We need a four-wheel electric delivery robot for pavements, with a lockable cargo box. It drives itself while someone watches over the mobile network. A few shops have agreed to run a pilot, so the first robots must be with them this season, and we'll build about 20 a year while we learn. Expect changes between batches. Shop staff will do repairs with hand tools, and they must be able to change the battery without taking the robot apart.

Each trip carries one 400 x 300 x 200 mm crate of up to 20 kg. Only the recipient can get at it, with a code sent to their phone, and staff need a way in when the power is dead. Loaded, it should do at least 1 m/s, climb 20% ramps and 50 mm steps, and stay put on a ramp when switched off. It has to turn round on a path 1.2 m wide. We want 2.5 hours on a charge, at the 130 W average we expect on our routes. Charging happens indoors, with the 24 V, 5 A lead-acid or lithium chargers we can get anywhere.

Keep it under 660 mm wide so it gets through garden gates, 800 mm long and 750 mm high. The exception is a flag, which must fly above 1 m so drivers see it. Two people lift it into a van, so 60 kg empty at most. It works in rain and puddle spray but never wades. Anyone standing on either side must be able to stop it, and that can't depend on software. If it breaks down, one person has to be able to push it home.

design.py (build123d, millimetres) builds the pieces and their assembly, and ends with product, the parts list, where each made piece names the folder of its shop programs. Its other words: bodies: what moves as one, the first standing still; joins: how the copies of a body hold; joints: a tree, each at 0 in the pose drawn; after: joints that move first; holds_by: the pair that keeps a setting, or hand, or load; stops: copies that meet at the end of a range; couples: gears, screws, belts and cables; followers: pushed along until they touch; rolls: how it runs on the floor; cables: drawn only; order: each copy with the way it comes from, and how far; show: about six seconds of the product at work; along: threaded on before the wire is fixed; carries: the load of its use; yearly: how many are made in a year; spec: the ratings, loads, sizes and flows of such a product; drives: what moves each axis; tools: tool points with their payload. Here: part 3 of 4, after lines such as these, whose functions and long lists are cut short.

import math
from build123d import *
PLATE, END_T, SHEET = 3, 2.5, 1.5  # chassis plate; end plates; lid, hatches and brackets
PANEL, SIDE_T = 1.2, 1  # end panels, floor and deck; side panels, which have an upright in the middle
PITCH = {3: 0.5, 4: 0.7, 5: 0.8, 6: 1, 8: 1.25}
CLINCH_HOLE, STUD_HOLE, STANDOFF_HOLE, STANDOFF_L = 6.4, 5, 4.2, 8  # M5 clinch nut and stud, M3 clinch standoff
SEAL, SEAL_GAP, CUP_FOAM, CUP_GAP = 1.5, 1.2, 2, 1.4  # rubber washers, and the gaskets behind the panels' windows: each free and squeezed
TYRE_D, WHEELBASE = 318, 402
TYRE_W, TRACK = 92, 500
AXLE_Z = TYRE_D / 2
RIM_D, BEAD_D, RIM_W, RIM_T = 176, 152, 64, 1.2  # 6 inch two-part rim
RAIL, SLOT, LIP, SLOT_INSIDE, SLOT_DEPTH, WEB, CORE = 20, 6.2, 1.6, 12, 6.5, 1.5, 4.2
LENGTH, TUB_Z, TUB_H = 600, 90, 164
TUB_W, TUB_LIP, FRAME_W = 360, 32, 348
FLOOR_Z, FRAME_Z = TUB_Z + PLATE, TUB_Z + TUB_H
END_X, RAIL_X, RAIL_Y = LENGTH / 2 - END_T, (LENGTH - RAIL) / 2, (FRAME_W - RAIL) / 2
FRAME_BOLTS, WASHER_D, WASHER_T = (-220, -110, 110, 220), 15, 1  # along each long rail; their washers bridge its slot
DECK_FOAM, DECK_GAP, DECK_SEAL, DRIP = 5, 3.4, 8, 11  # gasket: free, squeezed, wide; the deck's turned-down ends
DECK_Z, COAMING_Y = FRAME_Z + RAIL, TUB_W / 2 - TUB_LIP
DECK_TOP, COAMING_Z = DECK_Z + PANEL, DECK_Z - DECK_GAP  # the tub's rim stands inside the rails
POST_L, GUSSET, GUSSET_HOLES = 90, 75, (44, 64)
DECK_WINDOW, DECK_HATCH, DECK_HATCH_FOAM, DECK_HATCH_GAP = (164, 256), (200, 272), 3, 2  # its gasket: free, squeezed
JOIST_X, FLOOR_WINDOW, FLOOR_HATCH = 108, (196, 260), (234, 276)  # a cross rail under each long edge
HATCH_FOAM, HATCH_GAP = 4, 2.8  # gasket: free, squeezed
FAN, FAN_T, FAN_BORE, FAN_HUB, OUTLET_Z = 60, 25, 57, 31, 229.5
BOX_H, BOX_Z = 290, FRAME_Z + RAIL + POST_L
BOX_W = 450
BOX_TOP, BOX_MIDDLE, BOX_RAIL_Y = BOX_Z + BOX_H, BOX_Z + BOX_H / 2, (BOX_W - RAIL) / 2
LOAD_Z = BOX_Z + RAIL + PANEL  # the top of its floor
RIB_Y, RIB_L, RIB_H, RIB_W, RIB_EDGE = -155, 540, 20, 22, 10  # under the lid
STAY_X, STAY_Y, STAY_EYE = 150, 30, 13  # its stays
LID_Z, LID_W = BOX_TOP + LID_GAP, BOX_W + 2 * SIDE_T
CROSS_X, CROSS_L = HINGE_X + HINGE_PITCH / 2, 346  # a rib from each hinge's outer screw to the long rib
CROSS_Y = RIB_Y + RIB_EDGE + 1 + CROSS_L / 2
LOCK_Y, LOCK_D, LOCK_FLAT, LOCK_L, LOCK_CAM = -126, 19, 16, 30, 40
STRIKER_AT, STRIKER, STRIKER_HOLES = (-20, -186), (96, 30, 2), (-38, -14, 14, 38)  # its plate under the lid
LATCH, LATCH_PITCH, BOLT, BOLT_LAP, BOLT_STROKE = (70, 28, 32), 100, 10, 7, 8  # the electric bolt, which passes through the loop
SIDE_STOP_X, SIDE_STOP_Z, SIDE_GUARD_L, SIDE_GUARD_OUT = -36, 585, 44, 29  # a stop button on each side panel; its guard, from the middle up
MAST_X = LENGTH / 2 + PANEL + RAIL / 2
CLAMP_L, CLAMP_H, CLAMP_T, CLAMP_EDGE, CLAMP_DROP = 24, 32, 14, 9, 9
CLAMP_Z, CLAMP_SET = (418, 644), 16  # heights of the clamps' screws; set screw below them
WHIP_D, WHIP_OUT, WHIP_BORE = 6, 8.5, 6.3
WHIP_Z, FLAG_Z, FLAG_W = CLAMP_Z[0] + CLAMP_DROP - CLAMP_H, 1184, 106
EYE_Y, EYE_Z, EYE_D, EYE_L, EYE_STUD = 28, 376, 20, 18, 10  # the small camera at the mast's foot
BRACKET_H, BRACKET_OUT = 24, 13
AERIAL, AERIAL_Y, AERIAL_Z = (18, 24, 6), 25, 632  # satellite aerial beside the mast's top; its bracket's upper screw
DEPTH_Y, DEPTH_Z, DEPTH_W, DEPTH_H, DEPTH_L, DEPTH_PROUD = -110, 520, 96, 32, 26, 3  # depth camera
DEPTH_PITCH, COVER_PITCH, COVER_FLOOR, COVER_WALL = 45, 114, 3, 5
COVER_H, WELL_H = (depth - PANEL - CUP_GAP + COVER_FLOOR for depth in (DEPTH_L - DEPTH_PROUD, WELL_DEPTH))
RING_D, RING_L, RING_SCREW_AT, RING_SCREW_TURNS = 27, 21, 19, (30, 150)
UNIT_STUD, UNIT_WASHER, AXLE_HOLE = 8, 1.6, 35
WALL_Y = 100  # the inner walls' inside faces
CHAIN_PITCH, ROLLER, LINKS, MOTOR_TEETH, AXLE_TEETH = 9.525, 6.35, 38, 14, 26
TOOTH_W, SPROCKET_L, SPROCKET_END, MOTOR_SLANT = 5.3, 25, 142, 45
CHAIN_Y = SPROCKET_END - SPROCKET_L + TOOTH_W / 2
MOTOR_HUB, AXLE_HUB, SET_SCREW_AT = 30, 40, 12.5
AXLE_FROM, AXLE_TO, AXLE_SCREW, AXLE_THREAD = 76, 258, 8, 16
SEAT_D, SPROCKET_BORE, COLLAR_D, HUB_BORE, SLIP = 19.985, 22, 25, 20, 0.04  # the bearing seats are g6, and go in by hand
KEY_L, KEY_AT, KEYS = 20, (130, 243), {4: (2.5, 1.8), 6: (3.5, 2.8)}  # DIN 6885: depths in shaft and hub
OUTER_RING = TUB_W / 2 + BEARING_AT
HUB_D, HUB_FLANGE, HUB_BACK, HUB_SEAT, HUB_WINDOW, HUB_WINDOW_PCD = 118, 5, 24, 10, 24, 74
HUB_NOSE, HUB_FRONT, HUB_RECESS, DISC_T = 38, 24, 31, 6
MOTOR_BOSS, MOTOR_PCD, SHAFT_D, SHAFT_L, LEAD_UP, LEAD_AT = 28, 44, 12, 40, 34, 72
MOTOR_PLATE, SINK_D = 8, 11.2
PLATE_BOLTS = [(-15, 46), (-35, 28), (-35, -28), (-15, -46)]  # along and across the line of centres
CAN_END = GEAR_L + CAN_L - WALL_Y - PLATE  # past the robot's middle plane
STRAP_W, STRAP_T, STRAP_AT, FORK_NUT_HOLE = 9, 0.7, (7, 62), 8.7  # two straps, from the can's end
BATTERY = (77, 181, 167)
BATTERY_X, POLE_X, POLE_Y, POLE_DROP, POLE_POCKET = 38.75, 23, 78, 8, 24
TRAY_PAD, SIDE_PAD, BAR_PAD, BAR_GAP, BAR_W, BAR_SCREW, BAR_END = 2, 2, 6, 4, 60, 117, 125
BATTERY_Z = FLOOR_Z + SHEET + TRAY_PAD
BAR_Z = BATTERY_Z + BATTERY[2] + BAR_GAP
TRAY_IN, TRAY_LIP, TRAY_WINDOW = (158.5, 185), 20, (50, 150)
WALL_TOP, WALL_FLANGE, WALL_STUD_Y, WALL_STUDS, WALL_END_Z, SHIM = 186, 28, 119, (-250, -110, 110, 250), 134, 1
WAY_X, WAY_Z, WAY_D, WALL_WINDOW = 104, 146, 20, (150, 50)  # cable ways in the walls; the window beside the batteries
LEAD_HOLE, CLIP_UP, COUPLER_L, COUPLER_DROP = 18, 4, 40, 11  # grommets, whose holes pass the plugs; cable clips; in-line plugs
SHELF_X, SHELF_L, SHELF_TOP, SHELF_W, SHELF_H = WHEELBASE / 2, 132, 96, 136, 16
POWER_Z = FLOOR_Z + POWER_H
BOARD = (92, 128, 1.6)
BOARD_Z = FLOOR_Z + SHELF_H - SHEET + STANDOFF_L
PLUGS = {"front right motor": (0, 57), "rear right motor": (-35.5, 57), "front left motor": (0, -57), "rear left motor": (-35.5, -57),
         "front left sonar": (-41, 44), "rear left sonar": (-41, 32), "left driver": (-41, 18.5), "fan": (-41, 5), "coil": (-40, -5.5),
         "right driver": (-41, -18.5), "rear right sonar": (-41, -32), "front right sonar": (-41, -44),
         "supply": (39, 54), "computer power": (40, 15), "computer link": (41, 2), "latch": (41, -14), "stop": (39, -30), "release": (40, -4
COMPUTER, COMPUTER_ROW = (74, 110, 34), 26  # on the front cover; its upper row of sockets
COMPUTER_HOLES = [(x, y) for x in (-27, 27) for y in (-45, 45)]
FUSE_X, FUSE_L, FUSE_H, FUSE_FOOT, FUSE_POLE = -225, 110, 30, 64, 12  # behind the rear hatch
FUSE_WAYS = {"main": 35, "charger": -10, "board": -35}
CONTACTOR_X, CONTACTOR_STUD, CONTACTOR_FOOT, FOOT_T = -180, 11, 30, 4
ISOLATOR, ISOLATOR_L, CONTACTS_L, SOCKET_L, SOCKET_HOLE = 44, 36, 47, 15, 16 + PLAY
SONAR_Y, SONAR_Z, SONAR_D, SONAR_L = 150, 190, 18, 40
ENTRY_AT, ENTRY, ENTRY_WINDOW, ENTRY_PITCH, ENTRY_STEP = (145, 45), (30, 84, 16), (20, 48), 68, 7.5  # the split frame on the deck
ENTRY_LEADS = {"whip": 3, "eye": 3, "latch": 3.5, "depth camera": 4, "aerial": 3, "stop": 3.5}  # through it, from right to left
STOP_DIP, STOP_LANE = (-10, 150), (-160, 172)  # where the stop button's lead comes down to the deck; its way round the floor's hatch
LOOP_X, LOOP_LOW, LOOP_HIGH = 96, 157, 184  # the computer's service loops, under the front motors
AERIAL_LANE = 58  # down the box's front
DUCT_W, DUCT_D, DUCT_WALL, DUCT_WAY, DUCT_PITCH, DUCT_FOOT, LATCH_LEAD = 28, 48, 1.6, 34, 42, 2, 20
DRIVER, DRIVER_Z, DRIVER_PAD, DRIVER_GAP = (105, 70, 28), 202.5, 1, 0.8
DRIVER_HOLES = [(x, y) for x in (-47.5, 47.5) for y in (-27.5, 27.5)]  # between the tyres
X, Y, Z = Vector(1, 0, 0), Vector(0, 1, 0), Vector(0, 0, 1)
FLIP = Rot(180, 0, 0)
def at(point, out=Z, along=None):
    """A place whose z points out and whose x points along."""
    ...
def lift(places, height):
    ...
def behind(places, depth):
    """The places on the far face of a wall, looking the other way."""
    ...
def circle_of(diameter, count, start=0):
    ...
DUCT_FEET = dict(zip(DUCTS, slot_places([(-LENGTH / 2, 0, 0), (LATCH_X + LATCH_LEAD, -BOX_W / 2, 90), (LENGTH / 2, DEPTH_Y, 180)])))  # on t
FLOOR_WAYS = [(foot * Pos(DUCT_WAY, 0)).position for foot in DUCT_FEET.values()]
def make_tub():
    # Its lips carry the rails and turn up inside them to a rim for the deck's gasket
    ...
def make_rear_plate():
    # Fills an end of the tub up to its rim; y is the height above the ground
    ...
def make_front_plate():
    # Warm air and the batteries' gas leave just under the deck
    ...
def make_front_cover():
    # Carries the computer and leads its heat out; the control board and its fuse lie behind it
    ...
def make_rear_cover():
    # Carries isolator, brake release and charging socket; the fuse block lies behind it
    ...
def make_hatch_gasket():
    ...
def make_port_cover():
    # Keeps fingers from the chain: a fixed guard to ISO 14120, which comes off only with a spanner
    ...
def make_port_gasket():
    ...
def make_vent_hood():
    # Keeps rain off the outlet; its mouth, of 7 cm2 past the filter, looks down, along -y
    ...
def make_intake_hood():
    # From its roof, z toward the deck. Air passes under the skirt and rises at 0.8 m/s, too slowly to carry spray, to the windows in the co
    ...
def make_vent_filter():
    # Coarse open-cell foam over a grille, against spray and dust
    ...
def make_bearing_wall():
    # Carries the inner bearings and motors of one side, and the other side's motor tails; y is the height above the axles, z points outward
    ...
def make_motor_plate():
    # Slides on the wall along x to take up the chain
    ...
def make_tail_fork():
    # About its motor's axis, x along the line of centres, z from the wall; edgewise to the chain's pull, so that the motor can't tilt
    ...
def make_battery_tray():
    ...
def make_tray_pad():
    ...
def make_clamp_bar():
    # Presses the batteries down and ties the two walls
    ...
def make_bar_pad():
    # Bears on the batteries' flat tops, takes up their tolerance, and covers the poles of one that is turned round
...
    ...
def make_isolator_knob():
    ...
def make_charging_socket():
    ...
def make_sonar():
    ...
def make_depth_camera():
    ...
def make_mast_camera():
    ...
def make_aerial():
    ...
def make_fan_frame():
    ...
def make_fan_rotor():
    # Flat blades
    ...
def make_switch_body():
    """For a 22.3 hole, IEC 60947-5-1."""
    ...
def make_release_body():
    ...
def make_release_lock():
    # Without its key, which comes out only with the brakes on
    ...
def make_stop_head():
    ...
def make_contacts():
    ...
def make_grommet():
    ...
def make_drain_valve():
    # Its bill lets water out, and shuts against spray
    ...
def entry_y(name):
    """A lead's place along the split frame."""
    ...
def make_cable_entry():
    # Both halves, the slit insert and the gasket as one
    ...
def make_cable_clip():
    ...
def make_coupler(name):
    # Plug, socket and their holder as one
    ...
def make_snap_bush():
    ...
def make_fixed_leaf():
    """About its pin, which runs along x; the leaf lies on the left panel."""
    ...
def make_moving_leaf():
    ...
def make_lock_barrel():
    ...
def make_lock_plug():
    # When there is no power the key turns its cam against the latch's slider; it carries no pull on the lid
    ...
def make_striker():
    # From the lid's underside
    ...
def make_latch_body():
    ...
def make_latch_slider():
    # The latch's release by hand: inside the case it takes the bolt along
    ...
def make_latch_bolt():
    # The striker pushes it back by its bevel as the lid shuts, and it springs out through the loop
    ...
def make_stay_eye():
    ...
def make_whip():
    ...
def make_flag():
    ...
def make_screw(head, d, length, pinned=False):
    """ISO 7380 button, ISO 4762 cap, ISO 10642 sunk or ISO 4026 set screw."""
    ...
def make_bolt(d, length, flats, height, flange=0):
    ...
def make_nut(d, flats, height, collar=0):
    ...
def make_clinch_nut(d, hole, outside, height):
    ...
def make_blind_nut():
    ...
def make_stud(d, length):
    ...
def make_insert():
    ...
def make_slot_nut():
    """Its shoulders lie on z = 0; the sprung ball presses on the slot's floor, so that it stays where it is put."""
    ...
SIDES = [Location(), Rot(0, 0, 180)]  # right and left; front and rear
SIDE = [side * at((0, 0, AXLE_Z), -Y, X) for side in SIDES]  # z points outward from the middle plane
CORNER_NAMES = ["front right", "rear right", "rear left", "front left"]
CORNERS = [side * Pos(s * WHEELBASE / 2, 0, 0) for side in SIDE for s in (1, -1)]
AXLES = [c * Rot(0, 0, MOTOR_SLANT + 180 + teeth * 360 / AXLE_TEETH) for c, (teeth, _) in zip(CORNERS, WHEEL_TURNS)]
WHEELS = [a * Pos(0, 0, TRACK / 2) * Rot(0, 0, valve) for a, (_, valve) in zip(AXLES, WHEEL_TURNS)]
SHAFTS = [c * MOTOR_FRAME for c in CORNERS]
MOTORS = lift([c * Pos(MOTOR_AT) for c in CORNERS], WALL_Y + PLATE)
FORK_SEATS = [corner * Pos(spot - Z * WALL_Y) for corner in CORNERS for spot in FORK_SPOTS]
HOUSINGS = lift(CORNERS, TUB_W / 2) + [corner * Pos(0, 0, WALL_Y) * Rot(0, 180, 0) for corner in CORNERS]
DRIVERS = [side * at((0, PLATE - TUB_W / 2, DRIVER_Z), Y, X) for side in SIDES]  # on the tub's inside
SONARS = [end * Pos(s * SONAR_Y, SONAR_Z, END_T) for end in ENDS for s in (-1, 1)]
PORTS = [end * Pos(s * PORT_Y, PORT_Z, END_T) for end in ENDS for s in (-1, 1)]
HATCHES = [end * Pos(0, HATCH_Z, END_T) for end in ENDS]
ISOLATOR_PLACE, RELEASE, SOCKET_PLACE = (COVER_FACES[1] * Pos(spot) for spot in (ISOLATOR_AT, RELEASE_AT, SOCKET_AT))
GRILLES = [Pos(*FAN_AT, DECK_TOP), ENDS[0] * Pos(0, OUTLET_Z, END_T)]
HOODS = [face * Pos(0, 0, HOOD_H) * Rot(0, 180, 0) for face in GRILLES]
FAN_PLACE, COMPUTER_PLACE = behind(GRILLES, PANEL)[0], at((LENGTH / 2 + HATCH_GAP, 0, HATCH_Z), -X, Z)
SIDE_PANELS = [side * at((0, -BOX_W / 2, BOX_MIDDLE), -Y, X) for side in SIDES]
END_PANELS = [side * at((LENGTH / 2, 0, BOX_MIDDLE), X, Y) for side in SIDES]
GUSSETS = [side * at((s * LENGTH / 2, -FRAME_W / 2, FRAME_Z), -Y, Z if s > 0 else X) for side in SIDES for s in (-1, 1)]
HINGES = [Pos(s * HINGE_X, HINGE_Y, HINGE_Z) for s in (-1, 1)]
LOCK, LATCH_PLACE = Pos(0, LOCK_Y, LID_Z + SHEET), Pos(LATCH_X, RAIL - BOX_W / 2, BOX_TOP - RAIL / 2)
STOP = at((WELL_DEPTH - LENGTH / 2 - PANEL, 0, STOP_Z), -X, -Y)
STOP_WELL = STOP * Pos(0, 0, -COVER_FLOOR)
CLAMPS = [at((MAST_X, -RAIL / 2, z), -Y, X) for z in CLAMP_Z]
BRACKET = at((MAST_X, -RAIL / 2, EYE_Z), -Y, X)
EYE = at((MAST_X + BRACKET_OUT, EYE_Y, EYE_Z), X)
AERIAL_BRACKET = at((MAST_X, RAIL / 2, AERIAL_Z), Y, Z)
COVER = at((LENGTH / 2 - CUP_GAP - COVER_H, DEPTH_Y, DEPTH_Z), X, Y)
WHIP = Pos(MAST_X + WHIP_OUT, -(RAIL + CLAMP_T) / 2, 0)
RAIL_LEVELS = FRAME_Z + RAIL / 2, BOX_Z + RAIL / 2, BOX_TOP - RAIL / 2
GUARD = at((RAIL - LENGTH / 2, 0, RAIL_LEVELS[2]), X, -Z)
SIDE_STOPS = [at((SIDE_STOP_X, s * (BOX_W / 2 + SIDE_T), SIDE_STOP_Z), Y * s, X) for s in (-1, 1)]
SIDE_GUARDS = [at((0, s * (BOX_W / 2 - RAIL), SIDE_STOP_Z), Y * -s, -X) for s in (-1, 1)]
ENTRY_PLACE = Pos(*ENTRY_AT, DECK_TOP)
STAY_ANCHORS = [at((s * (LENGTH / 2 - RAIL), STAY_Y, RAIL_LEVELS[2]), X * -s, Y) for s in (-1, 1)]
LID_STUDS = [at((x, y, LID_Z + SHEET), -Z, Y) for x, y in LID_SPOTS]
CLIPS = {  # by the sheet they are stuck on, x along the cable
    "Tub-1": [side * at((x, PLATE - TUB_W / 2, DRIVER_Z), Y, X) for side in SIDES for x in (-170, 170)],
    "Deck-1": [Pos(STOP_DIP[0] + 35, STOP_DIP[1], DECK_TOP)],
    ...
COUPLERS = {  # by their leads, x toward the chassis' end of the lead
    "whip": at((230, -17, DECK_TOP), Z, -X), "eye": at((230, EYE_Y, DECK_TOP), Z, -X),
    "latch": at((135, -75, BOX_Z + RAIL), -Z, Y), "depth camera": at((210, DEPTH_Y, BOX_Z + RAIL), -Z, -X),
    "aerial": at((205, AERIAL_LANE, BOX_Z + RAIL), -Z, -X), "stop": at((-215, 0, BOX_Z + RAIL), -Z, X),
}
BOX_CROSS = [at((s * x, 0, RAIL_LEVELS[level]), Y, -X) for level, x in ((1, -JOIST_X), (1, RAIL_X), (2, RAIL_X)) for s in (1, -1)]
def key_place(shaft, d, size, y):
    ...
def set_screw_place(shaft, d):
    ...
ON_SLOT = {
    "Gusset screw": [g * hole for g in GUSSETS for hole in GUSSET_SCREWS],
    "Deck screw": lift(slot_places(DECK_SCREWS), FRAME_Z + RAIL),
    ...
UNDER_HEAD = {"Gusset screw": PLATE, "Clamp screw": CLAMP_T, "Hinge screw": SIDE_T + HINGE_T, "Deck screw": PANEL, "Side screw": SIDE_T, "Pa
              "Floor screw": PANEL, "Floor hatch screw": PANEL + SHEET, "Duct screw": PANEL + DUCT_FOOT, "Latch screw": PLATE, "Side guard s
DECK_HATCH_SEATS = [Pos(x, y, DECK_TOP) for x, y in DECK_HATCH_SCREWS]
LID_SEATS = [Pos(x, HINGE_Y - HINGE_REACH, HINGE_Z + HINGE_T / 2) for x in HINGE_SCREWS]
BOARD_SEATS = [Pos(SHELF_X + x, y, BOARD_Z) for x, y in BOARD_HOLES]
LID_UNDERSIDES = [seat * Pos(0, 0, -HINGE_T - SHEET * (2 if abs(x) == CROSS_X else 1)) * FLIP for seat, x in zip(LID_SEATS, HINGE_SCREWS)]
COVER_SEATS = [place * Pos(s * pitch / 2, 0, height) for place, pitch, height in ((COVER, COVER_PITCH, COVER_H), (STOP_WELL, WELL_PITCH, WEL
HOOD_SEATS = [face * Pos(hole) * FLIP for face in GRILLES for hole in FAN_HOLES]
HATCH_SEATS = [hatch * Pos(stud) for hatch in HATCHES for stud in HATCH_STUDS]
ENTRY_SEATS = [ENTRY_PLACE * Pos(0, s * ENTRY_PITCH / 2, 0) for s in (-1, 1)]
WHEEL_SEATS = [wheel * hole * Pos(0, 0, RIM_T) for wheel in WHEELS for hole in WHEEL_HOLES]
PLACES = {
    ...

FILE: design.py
    "Axle": lift(AXLES, AXLE_FROM), "Axle sprocket": lift(AXLES, CHAIN_Y), "Axle set screw": [set_screw_place(a, SPROCKET_BORE - SLIP) for a in AXLES],
    "Sprocket key": [key_place(a, SPROCKET_BORE, 6, KEY_AT[0]) for a in AXLES], "Hub key": [key_place(a, HUB_BORE, 6, KEY_AT[1]) for a in AXLES],
    "Spacer": lift(AXLES, OUTER_RING + RING_L), "Hub": lift(AXLES, TRACK / 2),
    "End disc": lift(AXLES, TRACK / 2 + HUB_SEAT), "Hub screw": lift(AXLES, TRACK / 2 + HUB_SEAT + DISC_T),
    "Tyre": WHEELS, "Inner tube": WHEELS, "Outer rim": WHEELS, "Inner rim": behind(WHEELS, 0),
    "Wheel bolt": WHEEL_SEATS, "Wheel nut": behind(WHEEL_SEATS, 2 * RIM_T + HUB_FLANGE),
    "Gearbox": MOTORS, "Motor": MOTORS, "Brake": MOTORS, "Encoder": MOTORS, "Motor shaft": lift(SHAFTS, WALL_Y + PLATE), "Motor plate": lift(SHAFTS, WALL_Y + PLATE),
    "Motor screw": lift([s * hole for s in SHAFTS for hole in circle_of(MOTOR_PCD, 4)], WALL_Y + PLATE + MOTOR_PLATE),
    "Motor plate bolt": behind([s * Pos(bolt) for s in SHAFTS for bolt in PLATE_BOLTS], -WALL_Y),
    "Tail fork": lift(SHAFTS, -WALL_Y), "Fork bolt": lift(FORK_SEATS, PLATE), "Fork nut": behind(FORK_SEATS, PLATE),
    "Tail strap": [shaft * Pos(0, 0, along - CAN_END) for shaft in SHAFTS for along in STRAP_AT],
    "Motor sprocket": lift(SHAFTS, CHAIN_Y), "Motor key": [key_place(s, SHAFT_D, 4, KEY_AT[0]) for s in SHAFTS], "Motor set screw": [set_screw_place(s, SHAFT_D) for s in SHAFTS],
    "Chain": lift([c * Rot(0, 0, MOTOR_SLANT) for c in CORNERS], CHAIN_Y),
    "Battery tray": [Pos(0, 0, FLOOR_Z)], "Tray pad": [Pos(0, 0, FLOOR_Z + SHEET)], "Battery": [side * Pos(-BATTERY_X, 0, BATTERY_Z) for side in SIDES],
    "Clamp bar": [Pos(0, 0, BAR_Z)], "Bar pad": [Pos(0, s * (POLE_Y - 4), BAR_Z - BAR_PAD) for s in (-1, 1)],
    "Side pad": [Rot(0, 0, 90 * k) * at((0, -TRAY_IN[1 - k % 2] / 2, FLOOR_Z + TRAY_LIP / 2 + 2), Y, X) for k in range(4)],
    "Electronics tray": [Pos(SHELF_X, 0, FLOOR_Z)], "Control board": [Pos(SHELF_X, 0, BOARD_Z)], "Standoff": lift(BOARD_SEATS, -STANDOFF_L), "Board screw": lift(BOARD_SEATS, BOARD[2]),
    "Computer": [COMPUTER_PLACE], "Computer screw": behind([COMPUTER_PLACE * Pos(hole) for hole in COMPUTER_HOLES], PLATE),
    "Hatch stud": lift(HATCH_SEATS, -END_T), "Hatch gasket": lift(HATCHES, HATCH_GAP - HATCH_FOAM), "Hatch nut": lift(HATCH_SEATS, HATCH_GAP + PLATE),
    "Front cover": lift(HATCHES[:1], HATCH_GAP), "Rear cover": lift(HATCHES[1:], HATCH_GAP),
    "Intake hood": HOODS[:1], "Vent hood": HOODS[1:], "Vent filter": GRILLES, "Fan frame": [FAN_PLACE], "Fan rotor": [FAN_PLACE],
    "Fan screw": lift(HOOD_SEATS[:4], PANEL + FAN_T), "Hood screw": lift(HOOD_SEATS[4:], END_T),
    "Release body": [RELEASE], "Release lock": [RELEASE], "Release contacts": [RELEASE], "Release nut": behind([RELEASE], PLATE),
    "Driver pad": DRIVERS, "Motor driver": lift(DRIVERS, DRIVER_GAP), "Driver screw": behind([d * Pos(hole) for d in DRIVERS for hole in DRIVER_HOLES], PLATE),
    "Power tray": [Pos(-SHELF_X, 0, FLOOR_Z)], "Fuse holder": [Pos(FUSE_X, 0, POWER_Z)], "Contactor": [Pos(CONTACTOR_X, 0, POWER_Z)],
    "Isolator seal": behind([ISOLATOR_PLACE], PLATE), "Isolator body": lift([ISOLATOR_PLACE], -SEAL_GAP), "Isolator nut": [ISOLATOR_PLACE], "Isolator knob": lift([ISOLATOR_PLACE], -SEAL_GAP),
    "Socket seal": behind([SOCKET_PLACE], PLATE), "Charging socket": lift([SOCKET_PLACE], -SEAL_GAP), "Socket nut": [SOCKET_PLACE],
    "Sensor seal": SONARS, "Ultrasonic sensor": lift(SONARS, SEAL_GAP), "Sensor nut": behind(SONARS, END_T),
    "Wall bush": [side * Pos(s * WAY_X, WAY_Z - AXLE_Z, WALL_Y + PLATE) for side in SIDE for s in (-1, 1)],
    "Cable entry": [ENTRY_PLACE], "Entry screw": lift(ENTRY_SEATS, ENTRY[2]), "Entry nut": behind(ENTRY_SEATS, PANEL),
    "Cable clip": [place for places in CLIPS.values() for place in places], **{f"{name.capitalize()} coupler": [place] for name, place in COUPLERS.items()},
    "Floor grommet": [Pos(way + Z * LOAD_Z) for way in FLOOR_WAYS], **{name: lift([foot], LOAD_Z) for name, foot in DUCT_FEET.items()}, "Floor hatch": [Pos(0, 0, LOAD_Z)],
    "Chassis rail": [at((0, s * RAIL_Y, RAIL_LEVELS[0]), X, Y) for s in (-1, 1)],
    "Deck gasket": [Pos(0, 0, DECK_Z - DECK_FOAM)], "Deck": [Pos(0, 0, DECK_Z)], "Gusset": GUSSETS,
    "Deck hatch": [Pos(0, 0, DECK_TOP + DECK_HATCH_GAP)], "Deck hatch gasket": [Pos(0, 0, DECK_TOP + DECK_HATCH_GAP - DECK_HATCH_FOAM)],
    "Deck hatch screw": lift(DECK_HATCH_SEATS, DECK_HATCH_GAP + SHEET), "Deck hatch nut": behind(DECK_HATCH_SEATS, PANEL),
    "Post": [Pos(s * RAIL_X, t * RAIL_Y, BOX_Z - POST_L / 2) for s in (-1, 1) for t in (-1, 1)],
    "Post screw": [Pos(s * RAIL_X, t * RAIL_Y, LOAD_Z) for s in (-1, 1) for t in (-1, 1)],
    "Box rail": [at((0, s * BOX_RAIL_Y, z), X, Y) for z in RAIL_LEVELS[1:] for s in (-1, 1)], "Box cross rail": BOX_CROSS,
    "Rail screw": [cross * turn * Pos(0, 0, BOX_W / 2 - RAIL + LIP) for cross in BOX_CROSS for turn in (Location(), FLIP)],
    "Upright": [Pos(s * RAIL_X, t * BOX_RAIL_Y, BOX_MIDDLE) for s in (-1, 0, 1) for t in (-1, 1)],
    "Box floor": [Pos(0, 0, BOX_Z + RAIL)], "Right panel": SIDE_PANELS[:1], "Left panel": SIDE_PANELS[1:], "Front panel": END_PANELS[:1], "Rear panel": END_PANELS[1:],
    "Slot nut": lift([place for places in ON_SLOT.values() for place in places], -LIP),
    **{name: lift(places, UNDER_HEAD.get(name, SHEET)) for name, places in ON_SLOT.items()},
    "Lid gasket": [Pos(0, 0, BOX_TOP)], "Lid": [Pos(0, 0, LID_Z)], "Fixed leaf": HINGES, "Moving leaf": HINGES,
    "Lid screw": LID_SEATS, "Lid washer": LID_UNDERSIDES, "Lid nut": lift(LID_UNDERSIDES, WASHER_T),
    "Lock seal": [LOCK], "Lock barrel": lift([LOCK], SEAL_GAP), "Lock plug": lift([LOCK], SEAL_GAP), "Lock nut": behind([LOCK], SHEET),
    "Latch body": [LATCH_PLACE], "Latch bolt": [LATCH_PLACE], "Latch slider": [LATCH_PLACE],
    "Striker": [Pos(*STRIKER_AT, LID_Z)], "Striker nut": lift(LID_STUDS[4:], SHEET + STRIKER[2]),
    "Lid stud": LID_STUDS, "Lid rib": [Pos(0, RIB_Y, LID_Z - SHEET)], "Cross rib": [Pos(s * CROSS_X, CROSS_Y, LID_Z - SHEET) * Rot(0, 0, -90 * s) for s in (-1, 1)],
    "Stay eye": lift(LID_STUDS[:2], 2 * SHEET) + STAY_ANCHORS, "Stay nut": lift(LID_STUDS[:2], 3 * SHEET), "Rib nut": lift(LID_STUDS[2:4], 2 * SHEET),
    "Stop guard": [GUARD], "Side guard": SIDE_GUARDS, "Stop well": [STOP_WELL], "Well gasket": lift([STOP_WELL], WELL_H),
    "Stop button body": [STOP, *SIDE_STOPS], "Stop button head": [STOP, *SIDE_STOPS], "Stop button contacts": [STOP, *SIDE_STOPS],
    "Stop button nut": behind([STOP], COVER_FLOOR) + behind(SIDE_STOPS, SIDE_T),
    "Mast": [Pos(MAST_X, 0, BOX_MIDDLE)], "Aerial bracket": [AERIAL_BRACKET], "Aerial": [Pos(MAST_X, AERIAL_Y, BOX_TOP - AERIAL[2])], "Whip clamp": CLAMPS,
    "Whip set screw": [clamp * Pos(WHIP_OUT, -CLAMP_SET, (CLAMP_T + WHIP_D) / 2 + 5) for clamp in CLAMPS],
    "Whip": lift([WHIP], WHIP_Z), "Flag": lift([WHIP], FLAG_Z),
    "Camera bracket": [BRACKET], "Mast camera": [EYE], "Camera nut": behind([EYE], SHEET),
    "Camera cover": [COVER], "Camera gasket": lift([COVER], COVER_H), "Depth camera": lift([COVER], COVER_FLOOR),
    "Insert": COVER_SEATS + HOOD_SEATS, "Cover screw": lift(COVER_SEATS, CUP_GAP + PANEL),
    "Camera screw": behind([COVER * Pos(s * DEPTH_PITCH / 2, 0, 0) for s in (-1, 1)], 0),
}


def placed(name, piece):
    return [place * piece for place in PLACES[name]]


if __name__ == "__main__":
    slot_screw, sheet_screw, small_screw = make_screw("button", 5, 8), make_screw("button", 5, 6), make_screw("button", 3, 8)
    pinned_screw = make_screw("button", 5, 6, pinned=True)
    axle_key, set_screw, lock_nut, long_stud, short_stud = make_key(6), make_screw("set", 5, 8), make_nut(5, 8, 4.7, collar=1.5), make_stud(STUD_HOLE, 15), make_stud(STUD_HOLE, 12)
    big_nut, switch_nut, contacts = make_nut(8, 13, 6.8, collar=2.4), make_ring(29, 22, 6), make_contacts()
    blind_nut, clinch_nut, flange_bolt = make_blind_nut(), make_clinch_nut(5, CLINCH_HOLE, 8.7, 2), make_bolt(6, 10, 10, 6.6, flange=14.2)
    assembly = Compound(children=[
        *placed("Tub", make_tub()),  # Tub
        *placed("Front plate", make_front_plate()),  # Front plate
        *placed("Rear plate", make_rear_plate()),  # Rear plate
        *placed("Bearing wall", make_bearing_wall()),  # Bearing wall
        *placed("Floor stud", long_stud),  # Floor stud
        *placed("End stud", long_stud),  # End stud
        *placed("Tray stud", short_stud),  # Tray stud
        *placed("Wall shim", make_ring(10, 5.3, SHIM)),  # Wall shim
        *placed("Frame nut", blind_nut),  # Frame nut
        *placed("Bar nut", clinch_nut),  # Bar nut
        *placed("Wall nut", lock_nut),  # Wall nut
        *placed("End nut", lock_nut),  # End nut
        *placed("Drain valve", make_drain_valve()),  # Drain valve
        *placed("Port stud", long_stud),  # Port stud
        *placed("Port gasket", make_port_gasket()),  # Port gasket
        *placed("Port cover", make_port_cover()),  # Port cover
        *placed("Port nut", lock_nut),  # Port nut
        *placed("Bearing housing", make_bearing_housing()),  # Bearing housing
        *placed("Outer ring", make_outer_ring()),  # Outer ring
        *placed("Inner ring", make_inner_ring()),  # Inner ring
        *placed("Ring set screw", make_screw("set", 5, 5)),  # Ring set screw
        *placed("Bearing stud", make_stud(UNIT_STUD, 25)),  # Bearing stud
        *placed("Bearing washer", make_ring(16, 8.4, UNIT_WASHER)),  # Bearing washer
        *placed("Bearing nut", big_nut),  # Bearing nut
        *placed("Axle", make_axle()),  # Axle

        *placed("Axle sprocket", make_sprocket(AXLE_TEETH, AXLE_HUB, SPROCKET_BORE, 6)),  # Axle sprocket
        *placed("Axle set screw", set_screw),  # Axle set screw
        *placed("Sprocket key", axle_key),  # Sprocket key
        *placed("Hub key", axle_key),  # Hub key
        *placed("Spacer", make_spacer()),  # Spacer
        *placed("Hub", make_hub()),  # Hub
        *placed("End disc", make_end_disc()),  # End disc
        *placed("Hub screw", make_screw("cap", AXLE_SCREW, 20)),  # Hub screw
        *placed("Tyre", make_tyre()),  # Tyre
        *placed("Inner tube", make_inner_tube()),  # Inner tube
        *placed("Outer rim", make_outer_rim()),  # Outer rim
        *placed("Inner rim", make_inner_rim()),  # Inner rim
        *placed("Wheel bolt", make_bolt(8, 20, 13, 5.3)),  # Wheel bolt
        *placed("Wheel nut", big_nut),  # Wheel nut
        *placed("Gearbox", make_gearbox()),  # Gearbox
        *placed("Motor", make_motor()),  # Motor
        *placed("Brake", make_brake()),  # Brake
        *placed("Encoder", make_encoder()),  # Encoder
        *placed("Motor shaft", make_motor_shaft()),  # Motor shaft
        *placed("Motor plate", make_motor_plate()),  # Motor plate
        *placed("Motor screw", make_screw("sunk", 5, 16)),  # Motor screw
        *placed("Motor plate bolt", flange_bolt),  # Motor plate bolt
        *placed("Motor sprocket", make_sprocket(MOTOR_TEETH, MOTOR_HUB, SHAFT_D, 4)),  # Motor sprocket
        *placed("Motor key", make_key(4)),  # Motor key
        *placed("Motor set screw", set_screw),  # Motor set screw
        *placed("Chain", make_chain()),  # Chain
        *placed("Tail fork", make_tail_fork()),  # Tail fork
        *placed("Tail strap", make_tail_strap()),  # Tail strap
        *placed("Fork bolt", flange_bolt),  # Fork bolt
        *placed("Fork nut", make_clinch_nut(6, FORK_NUT_HOLE, 11, 4)),  # Fork nut
        *placed("Battery tray", make_battery_tray()),  # Battery tray
        *placed("Tray nut", lock_nut),  # Tray nut
        *placed("Side pad", make_side_pad()),  # Side pad
        *placed("Tray pad", make_tray_pad()),  # Tray pad
        *placed("Battery", make_battery()),  # Battery
        *placed("Clamp bar", make_clamp_bar()),  # Clamp bar
        *placed("Bar pad", make_bar_pad()),  # Bar pad
        *placed("Bar screw", slot_screw),  # Bar screw
        *placed("Electronics tray", make_electronics_tray()),  # Electronics tray
        *placed("Standoff", make_ring(STANDOFF_HOLE, 3, STANDOFF_L)),  # Standoff
        *placed("Control board", make_control_board()),  # Control board
        *placed("Board screw", make_screw("button", 3, 6)),  # Board screw
        *placed("Computer", make_computer()),  # Computer
        *placed("Computer screw", make_screw("button", 4, 8)),  # Computer screw
        *placed("Driver pad", make_driver_pad()),  # Driver pad
        *placed("Motor driver", make_driver()),  # Motor driver
        *placed("Driver screw", small_screw),  # Driver screw
        *placed("Power tray", make_power_tray()),  # Power tray
        *placed("Power stud", long_stud),  # Power stud
        *placed("Power nut", lock_nut),  # Power nut
        *placed("Fuse holder", make_fuse_holder()),  # Fuse holder
        *placed("Contactor", make_contactor()),  # Contactor
        *placed("Hatch stud", make_stud(STUD_HOLE, 18)),  # Hatch stud
        *placed("Hatch gasket", make_hatch_gasket()),  # Hatch gasket
        *placed("Front cover", make_front_cover()),  # Front cover
        *placed("Rear cover", make_rear_cover()),  # Rear cover
        *placed("Hatch nut", lock_nut),  # Hatch nut
        *placed("Vent hood", make_vent_hood()),  # Vent hood
        *placed("Intake hood", make_intake_hood()),  # Intake hood
        *placed("Vent filter", make_vent_filter()),  # Vent filter
        *placed("Hood screw", make_screw("button", 4, 10)),  # Hood screw
        *placed("Fan frame", make_fan_frame()),  # Fan frame
        *placed("Fan rotor", make_fan_rotor()),  # Fan rotor
        *placed("Fan screw", make_screw("button", 4, 35)),  # Fan screw
        *placed("Release body", make_release_body()),  # Release body
        *placed("Release lock", make_release_lock()),  # Release lock
        *placed("Release nut", switch_nut),  # Release nut
        *placed("Release contacts", contacts),  # Release contacts
        *placed("Isolator seal", make_ring(32, 22, SEAL)),  # Isolator seal
        *placed("Isolator body", make_isolator_body()),  # Isolator body
        *placed("Isolator nut", make_nut(22, 27, 5)),  # Isolator nut
        *placed("Isolator knob", make_isolator_knob()),  # Isolator knob
        *placed("Socket seal", make_ring(21, 16, SEAL)),  # Socket seal
        *placed("Charging socket", make_charging_socket()),  # Charging socket
        *placed("Socket nut", make_nut(16, 18, 2)),  # Socket nut
        *placed("Sensor seal", make_ring(24, SONAR_D, SEAL)),  # Sensor seal
        *placed("Ultrasonic sensor", make_sonar()),  # Ultrasonic sensor
        *placed("Sensor nut", make_nut(SONAR_D, 24, 4)),  # Sensor nut
        *placed("Wall bush", make_snap_bush()),  # Wall bush
        *placed("Chassis rail", make_chassis_rail()),  # Chassis rail
        *placed("Rail screw", make_screw("button", 5, 12)),  # Rail screw
        *placed("Slot nut", make_slot_nut()),  # Slot nut
        *placed("Frame washer", make_ring(WASHER_D, 5.3, WASHER_T)),  # Frame washer
        *placed("Frame screw", make_screw("button", 5, 30)),  # Frame screw
        *placed("Deck gasket", make_deck_gasket()),  # Deck gasket
        *placed("Deck", make_deck()),  # Deck
        *placed("Deck screw", sheet_screw),  # Deck screw
        *placed("Deck hatch", make_deck_hatch()),  # Deck hatch
        *placed("Deck hatch gasket", make_deck_hatch_gasket()),  # Deck hatch gasket
        *placed("Deck hatch screw", make_screw("button", 5, 10)),  # Deck hatch screw
        *placed("Deck hatch nut", blind_nut),  # Deck hatch nut
        *placed("Cable entry", make_cable_entry()),  # Cable entry
        *placed("Entry screw", make_screw("button", 5, 20)),  # Entry screw
        *placed("Entry nut", clinch_nut),  # Entry nut
        *placed("Cable clip", make_cable_clip()),  # Cable clip
        *placed("Whip coupler", make_coupler("whip")),  # Whip coupler
        *placed("Eye coupler", make_coupler("eye")),  # Eye coupler
        *placed("Latch coupler", make_coupler("latch")),  # Latch coupler
        *placed("Depth camera coupler", make_coupler("depth camera")),  # Depth camera coupler
        *placed("Aerial coupler", make_coupler("aerial")),  # Aerial coupler
        *placed("Stop coupler", make_coupler("stop")),  # Stop coupler
        *placed("Post", make_post()),  # Post
        *placed("Gusset", make_gusset()),  # Gusset
        *placed("Gusset screw", slot_screw),  # Gusset screw
        *placed("Box rail", make_box_rail()),  # Box rail
        *placed("Box cross rail", make_box_cross_rail()),  # Box cross rail
        *placed("Box floor", make_box_floor()),  # Box floor
        *placed("Floor screw", sheet_screw),  # Floor screw
        *placed("Floor grommet", make_grommet()),  # Floor grommet
        *placed("Floor hatch", make_floor_hatch()),  # Floor hatch
        *placed("Floor hatch screw", slot_screw),  # Floor hatch screw
        *placed("Stop duct", make_stop_duct()),  # Stop duct
        *placed("Latch duct", make_latch_duct()),  # Latch duct
        *placed("Camera duct", make_camera_duct()),  # Camera duct
        *placed("Duct screw", slot_screw),  # Duct screw
        *placed("Post screw", make_screw("button", 5, 30)),  # Post screw
        *placed("Upright", make_upright()),  # Upright
        *placed("Right panel", make_right_panel()),  # Right panel
        *placed("Left panel", make_left_panel()),  # Left panel
        *placed("Front panel", make_front_panel()),  # Front panel
        *placed("Rear panel", make_rear_panel()),  # Rear panel
        *placed("Side screw", pinned_screw),  # Side screw
        *placed("Panel screw", pinned_screw),  # Panel screw
        *placed("Stop well", make_stop_well()),  # Stop well
        *placed("Well gasket", make_well_gasket()),  # Well gasket
        *placed("Stop button body", make_switch_body()),  # Stop button body
        *placed("Stop button head", make_stop_head()),  # Stop button head
        *placed("Stop button nut", switch_nut),  # Stop button nut
        *placed("Stop button contacts", contacts),  # Stop button contacts
        *placed("Stop guard", make_stop_guard()),  # Stop guard
        *placed("Guard screw", sheet_screw),  # Guard screw
        *placed("Side guard", make_side_guard()),  # Side guard
        *placed("Side guard screw", slot_screw),  # Side guard screw
        *placed("Camera cover", make_camera_cover()),  # Camera cover
        *placed("Camera gasket", make_camera_gasket()),  # Camera gasket
        *placed("Insert", make_insert()),  # Insert
        *placed("Depth camera", make_depth_camera()),  # Depth camera
        *placed("Camera screw", small_screw),  # Camera screw
        *placed("Cover screw", make_screw("button", 4, 8, pinned=True)),  # Cover screw
        *placed("Mast", make_mast()),  # Mast
        *placed("Mast screw", sheet_screw),  # Mast screw
        *placed("Aerial bracket", make_aerial_bracket()),  # Aerial bracket
        *placed("Bracket screw", sheet_screw),  # Bracket screw
        *placed("Aerial", make_aerial()),  # Aerial
        *placed("Whip clamp", make_whip_clamp()),  # Whip clamp
        *placed("Clamp screw", make_screw("button", 5, 20)),  # Clamp screw
        *placed("Whip set screw", make_screw("set", 4, 5)),  # Whip set screw
        *placed("Whip", make_whip()),  # Whip
        *placed("Flag", make_flag()),  # Flag
        *placed("Camera bracket", make_camera_bracket()),  # Camera bracket
        *placed("Mast camera", make_mast_camera()),  # Mast camera
        *placed("Camera nut", make_nut(EYE_STUD, 13, 3)),  # Camera nut
        *placed("Lid gasket", make_lid_gasket()),  # Lid gasket
        *placed("Lid", make_lid()),  # Lid
        *placed("Fixed leaf", make_fixed_leaf()),  # Fixed leaf
        *placed("Moving leaf", make_moving_leaf()),  # Moving leaf
        *placed("Hinge screw", make_screw("sunk", 5, 10, pinned=True)),  # Hinge screw
        *placed("Lid screw", make_screw("sunk", 5, 16, pinned=True)),  # Lid screw
        *placed("Lid washer", make_ring(10, 5.3, WASHER_T)),  # Lid washer
        *placed("Lid nut", lock_nut),  # Lid nut
        *placed("Lid stud", short_stud),  # Lid stud
        *placed("Lid rib", make_lid_rib()),  # Lid rib
        *placed("Cross rib", make_cross_rib()),  # Cross rib
        *placed("Rib nut", lock_nut),  # Rib nut
        *placed("Stay eye", make_stay_eye()),  # Stay eye
        *placed("Stay nut", lock_nut),  # Stay nut
        *placed("Stay screw", sheet_screw),  # Stay screw
        *placed("Lock seal", make_ring(23, LOCK_D, SEAL)),  # Lock seal
        *placed("Lock barrel", make_lock_barrel()),  # Lock barrel
        *placed("Lock plug", make_lock_plug()),  # Lock plug
        *placed("Lock nut", make_nut(LOCK_D, 22, 3)),  # Lock nut
        *placed("Latch body", make_latch_body()),  # Latch body
        *placed("Latch bolt", make_latch_bolt()),  # Latch bolt
        *placed("Latch slider", make_latch_slider()),  # Latch slider
        *placed("Latch screw", slot_screw),  # Latch screw
        *placed("Striker", make_striker()),  # Striker
        *placed("Striker nut", lock_nut),  # Striker nut
    ])


# ---------------------------------------------------------------- the product's lists
def copies(name, *numbers):
    """The names of all copies of a piece, or of those with these numbers."""
    return [f"{name}-{k}" for k in numbers or range(1, len(PLACES[name]) + 1)]


def place_of(copy):
    name, _, number = copy.rpartition("-")
    return PLACES[name][int(number) - 1]


def way_of(place, way=Z):
    return tuple(round(v, 6) + 0.0 for v in (place * Pos(way)).position - place.position)


def near(name, test):
    """The copies of a piece whose origins pass a test."""
    return [copy for copy in copies(name) if test(place_of(copy).position)]


def put(names, way=None, travel=30):
    step = {"put": [names] if isinstance(names, str) else names}
    return {**step, "from": list(way), "travel": travel} if way else step


def along_z(names, travel=30, sign=1):
    """Steps that bring each copy in along its own z, those with one direction together."""
    ways = {}
    for copy in [names] if isinstance(names, str) else names:
        ways.setdefault(way_of(place_of(copy), Z * sign), []).append(copy)
    return [put(some, way, travel) for way, some in ways.items()]


def lowered(names, *moves):
    """A step that lowers copies into the open tub or box; the moves lead from their place to where the way up is free."""
    return {"put": [names] if isinstance(names, str) else names, "path": [list(move) for move in (*moves, Z * 200)]}


def group(name, *steps):
    return {"group": name, "steps": list(steps)}


def rail_group(copy):
    """A rail with its slot nuts slid to their places, where their balls keep them, and the screws in its ends."""
    place, length = place_of(copy), RAILS[copy.rpartition("-")[0]][0]

    def inside(point, beyond):
        p = (place.inverse() * Pos(point)).position
        return max(abs(p.X), abs(p.Y)) < (1 if beyond else RAIL / 2) and abs(p.Z) < length / 2 + beyond

    nuts = near("Slot nut", lambda p: inside(p, 0))
    screws = near("Rail screw", lambda p: inside(p, 2 * LIP)) if "cross" in copy else []
    return group(copy.lower(), put(copy), *([put(nuts, way_of(place), length + 10)] if nuts else []), *along_z(screws))


def rails_in(names, way, travel):
    return [step for copy in names for step in (rail_group(copy), put("@" + copy.lower(), way, travel))]


def bearing_on(k):
    """A bearing unit slides by hand onto its axle and studs, and swivels into line; its set screws are locked after its nuts."""
    parts, out, two = [f"{part}-{k}" for part in BEARING], Vector(way_of(HOUSINGS[k - 1])), (2 * k - 1, 2 * k)
    return [put(parts, out, 80) if k <= len(CORNERS) else lowered(parts, out * 30),
            *along_z(copies("Bearing washer", *two), 20), *along_z(copies("Bearing nut", *two), 20), *along_z(copies("Ring set screw", *two), 15)]


def axle_in(k):
    name, out = f"axle {k}", Vector(way_of(CORNERS[k - 1]))
    return [group(name, put(f"Axle-{k}"), *along_z(f"Sprocket key-{k}"), put(f"Axle sprocket-{k}", tuple(-out), 70), *along_z(f"Axle set screw-{k}")),
            lowered("@" + name, out * -115)]


def wall_in(k):
    name, out = f"wall {k}", Vector(way_of(SIDE[k - 1]))
    return [group(name, put(f"Bearing wall-{k}"), *along_z(f"Bar nut-{k}", 10), *along_z(copies("Wall bush", 2 * k - 1, 2 * k)),
                  *along_z(copies("Bearing stud", *range(4 * k + 5, 4 * k + 9)), sign=-1), *along_z(near("Fork nut", lambda p: p.dot(out) > 0))),
            lowered("@" + name, out * -30, Z * 14, out * -30)]


def each_lowered(name, back, inward=0):
    """Copies that come down into the tub one by one, and go on along their own z; those under a lip come from nearer the middle."""
    return [lowered(copy, Vector(way_of(place_of(copy))) * back, *[Y * -math.copysign(inward, place_of(copy).position.Y)] * (inward > 0)) for copy in copies(name)]


def clips_on(sheet):
    return [clip for clip in copies("Cable clip") if any(place_of(clip) is place for place in CLIPS[sheet])]


def couplers_on(level):
    return [f"{name.capitalize()} coupler-1" for name, place in COUPLERS.items() if math.isclose(place.position.Z, level)]


def motor_in(k):
    name, four, out, ahead = f"motor {k}", range(4 * k - 3, 4 * k + 1), Vector(way_of(CORNERS[k - 1])), Vector(way_of(CORNERS[k - 1], X))
    return [group(name, put([f"{part}-{k}" for part in GEAR_MOTOR]), *along_z(f"Motor plate-{k}", 50), *along_z(copies("Motor screw", *four)),
                  *along_z(f"Motor key-{k}"), *along_z(f"Motor sprocket-{k}", 40), *along_z(f"Motor set screw-{k}")),
            put("@" + name, Z, 130), lowered(copies("Motor plate bolt", *four[2:]), out * -40, ahead * -65), lowered(copies("Motor plate bolt", *four[:2]), out * -20),
            {"put": [f"Chain-{k}"], "in_place": "opened"}]


def fork_in(k):
    """It comes down between the motors once the chain is set. The straps seat it on the can; then its bolts are tightened."""
    two, out, ahead = (2 * k - 1, 2 * k), Vector(way_of(CORNERS[k - 1])), Vector(way_of(CORNERS[k - 1], X))
    return [lowered(f"Tail fork-{k}", out * 0.5, Z * 12 + ahead * 4), {"put": copies("Tail strap", *two), "in_place": "opened"}, lowered(copies("Fork bolt", *two), out * 12)]


def port_cover_on(k):
    name = f"port {k}"
    return [group(name, put(f"Port cover-{k}"), *along_z(f"Port gasket-{k}", sign=-1)), put("@" + name, way_of(PORTS[k - 1]))]


def side_screws_in(test):
    """Steps for the side panels' screws whose places pass a test."""
    return along_z(near("Side screw", test))


def side_in(panel, s):
    """A side panel takes its three uprights on the bench, and is then screwed to the bottom frame."""
    name = panel.lower()
    return [group(name, put(panel), *rails_in(near("Upright", lambda p: p.Y * s > 0), Y * -s, 30),
                  *side_screws_in(lambda p: p.Y * s > 0 and abs(p.Z - BOX_MIDDLE) < BOX_H / 2 - RAIL)),
            put("@" + name, Y * s, 40), *side_screws_in(lambda p: p.Y * s > 0 and p.Z < BOX_Z + RAIL)]


def hood_group(k, hood):
    return group(f"hood {k}", put(hood), *along_z(copies("Insert", *range(4 * k + 1, 4 * k + 5))), *along_z(f"Vent filter-{k}", sign=-1))


def wheel_in(k):
    name, five = f"wheel {k}", range(5 * k - 4, 5 * k + 1)
    return [*along_z(f"Spacer-{k}", 80), *along_z(f"Hub key-{k}", 15),
            group(name, put([f"{part}-{k}" for part in WHEEL]), *along_z(f"Hub-{k}", 80, -1), *along_z(copies("Wheel bolt", *five)), *along_z(copies("Wheel nut", *five))),
            put("@" + name, way_of(CORNERS[k - 1]), 80), *along_z(f"End disc-{k}"), *along_z(f"Hub screw-{k}", 40)]


def lead(d, colour, *corners):
    """A cable along straight runs, with round bends between them."""
    points = [Vector(corner) for corner in corners]
    runs = [b - a for a, b in zip(points, points[1:])]
    turns = [0, *(math.tan(math.radians(a.get_angle(b)) / 2) for a, b in zip(runs, runs[1:])), 0]
    fits = [run.length / (turns[k] + turns[k + 1]) for k, run in enumerate(runs)]  # the largest radius that each run allows
    marks = [(points[0], runs[0])]
    for k in range(1, len(runs)):
        back = min(5 * d, fits[k - 1], fits[k]) * turns[k]
        marks += [(points[k] - runs[k - 1].normalized() * back, runs[k - 1]), (points[k] + runs[k].normalized() * back, runs[k])]
    marks.append((points[-1], runs[-1]))
    marks = [mark for mark, after in zip(marks, marks[1:]) if (mark[0] - after[0]).length > 0.5] + marks[-1:]
    return {"d": d, "finish": f"{colour} rubber", "through": [["frame", list(p), list(way.normalized())] for p, way in marks]}


def into_plug(name, height, shift=0):
    """The last two corners of a cable that comes down onto a plug of the control board."""
    x, y = PLUGS[name]
    return (SHELF_X + x, y + shift, height), (SHELF_X + x, y + shift, BOARD_Z + BOARD[2])


def point_on(place, *point):
    return (place * Pos(*point)).position


def along_gap(s, z):
    """From the rear bay past the batteries, and in again behind the front bearing."""
    return (-100, s * GAP_Y, z), (100, s * GAP_Y, z), (140, s * 66, z)


def power_leads():
    """Those that end on the rear cover lie in loops, so that it can be drawn out."""
    pole_x, pole_z, terminal = BATTERY_X + POLE_X + 1.5, BATTERY_Z + BATTERY[2] - POLE_DROP, TUB_W / 2 - PLATE - 16
    stud_in, stud_out, stud_z = CONTACTOR_X - CONTACTOR_STUD, CONTACTOR_X + CONTACTOR_STUD, POWER_Z + 53
    switch_in, switch_out = (point_on(ISOLATOR_PLACE, s * 11, 10, -SEAL_GAP - PLATE - ISOLATOR_L) for s in (-1, 1))
    plus, minus = (point_on(SOCKET_PLACE, x, y, -SEAL_GAP - SOCKET_L) for x, y in ((-3, 0), (2, 3)))

    def to_driver(x, s):
        return (x, s * terminal, WAY_Z), (x, s * terminal, DRIVER_Z - 14), (math.copysign(DRIVER[0] / 2, x), s * terminal, DRIVER_Z - 14)

    def to_fuse(way, end, height):
        """Down onto a fuse's input (end 1) or output (end -1)."""
        return [(FUSE_X + end * FUSE_POLE, FUSE_WAYS[way], z) for z in (height, POWER_Z + FUSE_H)]

    leads = [
        lead(5, "red", (1 - pole_x, -POLE_Y - 8, pole_z), (6 - pole_x, -GAP_Y, pole_z), (pole_x - 6, -GAP_Y, pole_z), (pole_x - 1, -POLE_Y - 8, pole_z)),
        lead(5, "red", (-pole_x, POLE_Y, pole_z), (-88, POLE_Y, pole_z), (-88, 60, 176), (-170, 48, 176), *to_fuse("main", 1, 170)),
        lead(5, "red", switch_in, (-218, switch_in.Y, switch_in.Z), (-208, switch_in.Y, 230), (-208, 48, 230), (-215, 45, 190), *to_fuse("main", -1, 170)),
        lead(5, "red", switch_out, (-218, switch_out.Y, switch_out.Z), (-208, switch_out.Y, 230), (-198, -48, 230), (stud_in, -45, stud_z), (stud_in, -4, stud_z)),
        *[lead(5, "red", (stud_out, s * 4, stud_z), (stud_out, s * 40, stud_z), (-WAY_X, s * 55, WAY_Z), *to_driver(-WAY_X, s)) for s in (-1, 1)],
        lead(5, "black", (pole_x, POLE_Y + 5, pole_z), (88, POLE_Y + 5, pole_z), (WAY_X - 3, 72, WAY_Z), *to_driver(WAY_X - 3, 1)),
        lead(5, "black", (pole_x, POLE_Y - 5, pole_z), (88, POLE_Y - 5, pole_z), (88, 40, 225), (88, -45, 190), (WAY_X - 3, -60, WAY_Z), *to_driver(WAY_X - 3, -1)),
        lead(3, "red", (stud_in, 0, stud_z + 7), (stud_in, 0, 186), (stud_in - 8, -22, 186), *to_fuse("board", 1, 162)),
        lead(3, "red", *to_fuse("board", -1, 182)[::-1], (-165, -32, 182), (-155, 55, 182), *along_gap(1, 180), *into_plug("supply", 180, -2)),
        lead(3, "black", (pole_x, POLE_Y, pole_z), (92, POLE_Y, pole_z), (92, 66, 162), (222, 66, 162), *into_plug("supply", 150, 2)),
        lead(3, "red", plus, (-215, plus.Y, plus.Z), (-202, plus.Y, 222), (-210, -26, 222), (-218, -22, 160), *to_fuse("charger", -1, 154)),
        lead(3, "black", minus, (-205, minus.Y, minus.Z), (-190, -56, 238), (-192, -15, 238), (-188, 40, 185), (-105, GAP_Y, 185), (86, GAP_Y, 185),
             (86, POLE_Y, pole_z - 4), (pole_x, POLE_Y, pole_z - 4)),
    ]
    for motor in MOTORS:  # over the forks toward the batteries, and only there out to the driver, clear of the chains and of the batteries' way up
        socket = point_on(motor, 0, LEAD_UP, -LEAD_AT)
        sx, sy, high = math.copysign(1, socket.X), way_of(motor)[1], socket.Z + 11
        over = [(socket.X - sx * 25, socket.Y, socket.Z), (sx * WHEELBASE / 2, socket.Y, high), (sx * 130, socket.Y, high)] if abs(socket.X) > WHEELBASE / 2 else []
        leads.append(lead(7, "black", socket - X * sx * 7, *over, (sx * 100, socket.Y, socket.Z), (sx * 100, sy * 100, socket.Z), (sx * 92, sy * terminal, DRIVER_Z + 14),
                          (sx * DRIVER[0] / 2, sy * terminal, DRIVER_Z + 14)))
    return leads


def socket_on_computer(y):
    return point_on(COMPUTER_PLACE, COMPUTER_ROW, y, COMPUTER[2])


def chassis_leads():
    """Those that end on a cover lie in loops, so that it can be drawn out."""
    terminal, sonar_x, side = TUB_W / 2 - PLATE - 16, LENGTH / 2 + SEAL_GAP - SONAR_L, TUB_W / 2 - PLATE - CLIP_UP
    fan, release = point_on(FAN_PLACE, 0, 1 - FAN / 2, FAN_T), point_on(RELEASE, 3, 10, -CONTACTS_L)

    def from_sonar(end, s):
        return (end * sonar_x, s * SONAR_Y, SONAR_Z), (end * 240, s * SONAR_Y, SONAR_Z), (end * 205, s * side, DRIVER_Z), (end * 140, s * side, DRIVER_Z)

    encoders = [point_on(motor, *ENCODER_PLUG) for motor in MOTORS]
    runs = [[(235, 62, 172)], along_gap(1, 172), [(-235, -71, 172), (-150, -71, 172), *along_gap(-1, 172)], []]
    leads = [lead(5, "grey", e, (e.X, e.Y, 172), *run, *into_plug(f"{name} motor", 150 if name == "front left" else 172)) for name, e, run in zip(CORNER_NAMES, encoders, runs)]
    for name, s in (("left", 1), ("right", -1)):
        leads += [
            lead(3, "grey", *from_sonar(1, s), (WAY_X + 3.5, s * SONAR_Y, WAY_Z + 3.5), (WAY_X + 3.5, s * 70, WAY_Z + 3.5), *into_plug(f"front {name} sonar", WAY_Z + 3.5)),
            lead(3, "grey", *from_sonar(-1, s), (-70, s * 132, 160), (70, s * 132, 160), (WAY_X - 1, s * 132, WAY_Z + 5), (WAY_X - 1, s * 66, WAY_Z + 5),
                 *into_plug(f"rear {name} sonar", WAY_Z + 5)),
            lead(3.5, "grey", (DRIVER[0] / 2, s * terminal, DRIVER_Z), (WAY_X + 3.5, s * terminal, DRIVER_Z), (WAY_X + 3.5, s * terminal, WAY_Z - 3.5), (WAY_X + 3.5, s * 60, WAY_Z - 3.5),
                 *into_plug(f"{name} driver", WAY_Z - 3.5))]
    for plug, y in (("computer power", -22), ("computer link", -36)):
        end = socket_on_computer(y)
        leads.append(lead(3, "black", end, (LOOP_X + 15, y, end.Z), (LOOP_X + 15, PLUGS[plug][1], LOOP_LOW - 4), *into_plug(plug, LOOP_LOW - 4)))
    return leads + [
        lead(3, "grey", (CONTACTOR_X + 21, 0, POWER_Z + 20), (-95, 0, POWER_Z + 20), (-95, -20, 164), *along_gap(-1, 164), (146, -50, 134), *into_plug("coil", 134)),
        lead(2.5, "black", fan, fan - Z * 20, (-196, 62, 238), (-192, 66, 166), (-150, 66, 166), *along_gap(1, 166), (148, 50, 134), *into_plug("fan", 134)),
        lead(4, "grey", release, (-205, release.Y, release.Z), (-200, release.Y, 220), (-198, 5, 220), (-178, -10, 180), (-160, -60, 180), *along_gap(-1, 180), *into_plug("release", 180)),
    ]


def box_leads():
    """Each is parted by a coupler, so that the box lifts off. The couplers pass the deck's window once its split frame is off.

    Inside the box they run in ducts. Those to the computer lie in loops, so that the front cover can be laid aside.
    The side stop buttons' leads have neither coupler nor duct: they stay in the box, clipped to its panels."""
    lane, floor, deck, top = BOX_Z + RAIL - COUPLER_DROP, BOX_Z + RAIL - CLIP_UP, DECK_TOP + CLIP_UP, DECK_TOP + ENTRY[2]
    front, under = LENGTH / 2 + PANEL + CLIP_UP, BOX_Z - 5
    (stop_way, latch_way, camera_way), (dip_x, dip_y), (lane_x, lane_y), x = FLOOR_WAYS, STOP_DIP, STOP_LANE, ENTRY_AT[0]
    contacts, latch, whip = point_on(STOP, 3, -19, -15), point_on(LATCH_PLACE, LATCH_LEAD, LATCH[1] / 2, -LATCH[2]), WHIP.position
    camera, past_rail, beside_hatch = point_on(COVER, 0, -DEPTH_H / 2, COVER_FLOOR + 5), COUPLERS["latch"].position.X, FLOOR_HATCH[1] / 2
    y = {name: ENTRY_AT[1] + entry_y(name) for name in ENTRY_LEADS}
    # From each lead's start to its coupler
    uppers = {
        "stop": [contacts, contacts - Z * 15, stop_way + Z * 530, stop_way + Z * lane],
        "latch": [latch, latch_way + Z * lane, (60, -beside_hatch, lane), (90, -beside_hatch, under), (past_rail, -beside_hatch, under), (past_rail, 32 - beside_hatch, lane)],
        "depth camera": [camera, camera - Z * 45, camera_way + (1.5, 0, 410), camera_way + (1.5, 0, lane)],
        "aerial": [(MAST_X, AERIAL_Y + AERIAL[1] / 2, BOX_TOP - 3), (MAST_X, AERIAL_LANE, BOX_TOP - 3), (front, AERIAL_LANE, 610), (front, AERIAL_LANE, under - 4), (272, AERIAL_LANE, under - 4),
                   (245, AERIAL_LANE, lane)],
        "whip": [(whip.X, whip.Y, WHIP_Z), (whip.X, whip.Y, under), (267, whip.Y, under), (267, whip.Y, DECK_TOP + COUPLER_DROP)],
        "eye": [(MAST_X + BRACKET_OUT - 8, EYE_Y, EYE_Z), (306, EYE_Y, EYE_Z), (306, EYE_Y, 355), (298, EYE_Y, 338), (298, EYE_Y, DECK_TOP + COUPLER_DROP)],
    }
    # From the coupler to a point over the split frame
    middles = {
        "stop": [(lane_x, 0, lane), (lane_x, 50, floor), (lane_x, lane_y - 50, floor), (lane_x, lane_y, under), (-92, lane_y, under), (-68, lane_y, floor), (-22, lane_y, floor),
                 (42, lane_y, under), (35, lane_y, 316), (dip_x - 16, dip_y + 20, deck + 8), (dip_x, dip_y, deck), (x - 25, dip_y, deck), (x, 105, top + 16), (x, y["stop"], top + 20)],
        "latch": [(past_rail, -40, lane), (x - 14, y["latch"], 350), (x, y["latch"], 312)],
        "depth camera": [(x + 12, camera_way.Y, lane), (x + 6, -60, lane), (x - 14, y["depth camera"], 364), (x, y["depth camera"], 312)],
        "aerial": [(x - 11, y["aerial"], lane), (x, y["aerial"], 312)],
        "whip": [(190, whip.Y, top - 2), (172, y["whip"] - 10, top + 13), (x, y["whip"], top + 13)],
        "eye": [(192, EYE_Y, top - 2), (172, y["eye"], top + 13), (x, y["eye"], top + 13)],
    }
    leads = []
    for name, d in ENTRY_LEADS.items():
        box_end, chassis_end = (point_on(COUPLERS[name], s * COUPLER_L / 2, 0, COUPLER_DROP) for s in (-1, 1))
        below_deck = DECK_TOP - 5 * d
        if name in PLUGS:
            level = 146 if name == "stop" else 140
            inside = [(SHELF_X + 11, y[name], below_deck), (SHELF_X + 11, y[name], level), *into_plug(name, level)]
        else:
            socket = socket_on_computer(2 * y[name] - 65)
            inside = [(SHELF_X + 6, y[name], below_deck), (SHELF_X + 6, y[name], LOOP_HIGH), (LOOP_X, y[name], LOOP_HIGH), (LOOP_X, y[name], LOOP_LOW), (LOOP_X + 40, y[name], LOOP_LOW),
                      (SHELF_X, socket.Y, LOOP_LOW), socket - X * 35, socket]
        leads += [lead(d, "black", *uppers[name], box_end), lead(d, "black", chassis_end, *middles[name], (x, y[name], below_deck), *inside)]
    wall, rear = BOX_W / 2 - CLIP_UP, CLIP_UP - LENGTH / 2
    bends = [(SIDE_STOP_X - 9.75, 196), (-90, 196), (-120, wall), (-250, wall), (-266, 196), (rear, 180), (rear, 72), (-240, 72), (-240, 9.75)]
    for s in (-1, 1):  # from each side button along the panels to the rear one, whose lead serves all three
        leads.append(lead(3.5, "black", *[(along, s * across, SIDE_STOP_Z) for along, across in bends]))
    return leads


def stay(k):
    """A wire from the box's end to the lid's rib; it hangs in a loop while the lid is shut."""
    on_lid, on_box = (list((place_of(f"Stay eye-{n}") * Pos(STAY_EYE, 0, 2)).position) for n in (k, k + 2))
    loop = [0.8 * on_lid[0] + 0.2 * on_box[0], 145, 530]
    return {"d": 2, "finish": "stainless steel", "through": [["frame", on_box, [0, 1, 0]], ["lid", loop, [0, -0.9, 0.4]], ["lid", on_lid, [0, -1, 0]]]}


def made(name, material, finish, **more):
    return {name: {"folder": name.lower().replace(" ", "_"), "material": material, "finish": finish, **more}}


def thread(male, d, start, end, pitch=None):
    return {"male": male, "d": d, "pitch": pitch or PITCH[d], "from": list(start), "to": list(end)}


def on_axis(male, d, pitch, start, end):
    return [thread(male, d, (0, 0, start), (0, 0, end), pitch)]


def tapped(d, spots, depth):
    return [thread(False, d, (x, y, 0), (x, y, depth)) for x, y in spots]


def unit(sold_as, *parts):
    """The parts of one bought unit: name, material, finish, grams and what else is known."""
    return {name: {"bought": sold_as, "material": material, "finish": finish, "grams": grams, **(more[0] if more else {})} for name, material, finish, grams, *more in parts}


def standard(designation, *names, **more):
    return {name: {"bought": designation, **more} for name in names}

GAP_Y = (BATTERY[1] / 2 + WALL_Y) / 2  # cables pass between batteries and walls
BEARING = ("Bearing housing", "Outer ring", "Inner ring")
GEAR_MOTOR, WHEEL = ("Gearbox", "Motor", "Brake", "Encoder", "Motor shaft"), ("Tyre", "Inner tube", "Outer rim", "Inner rim")
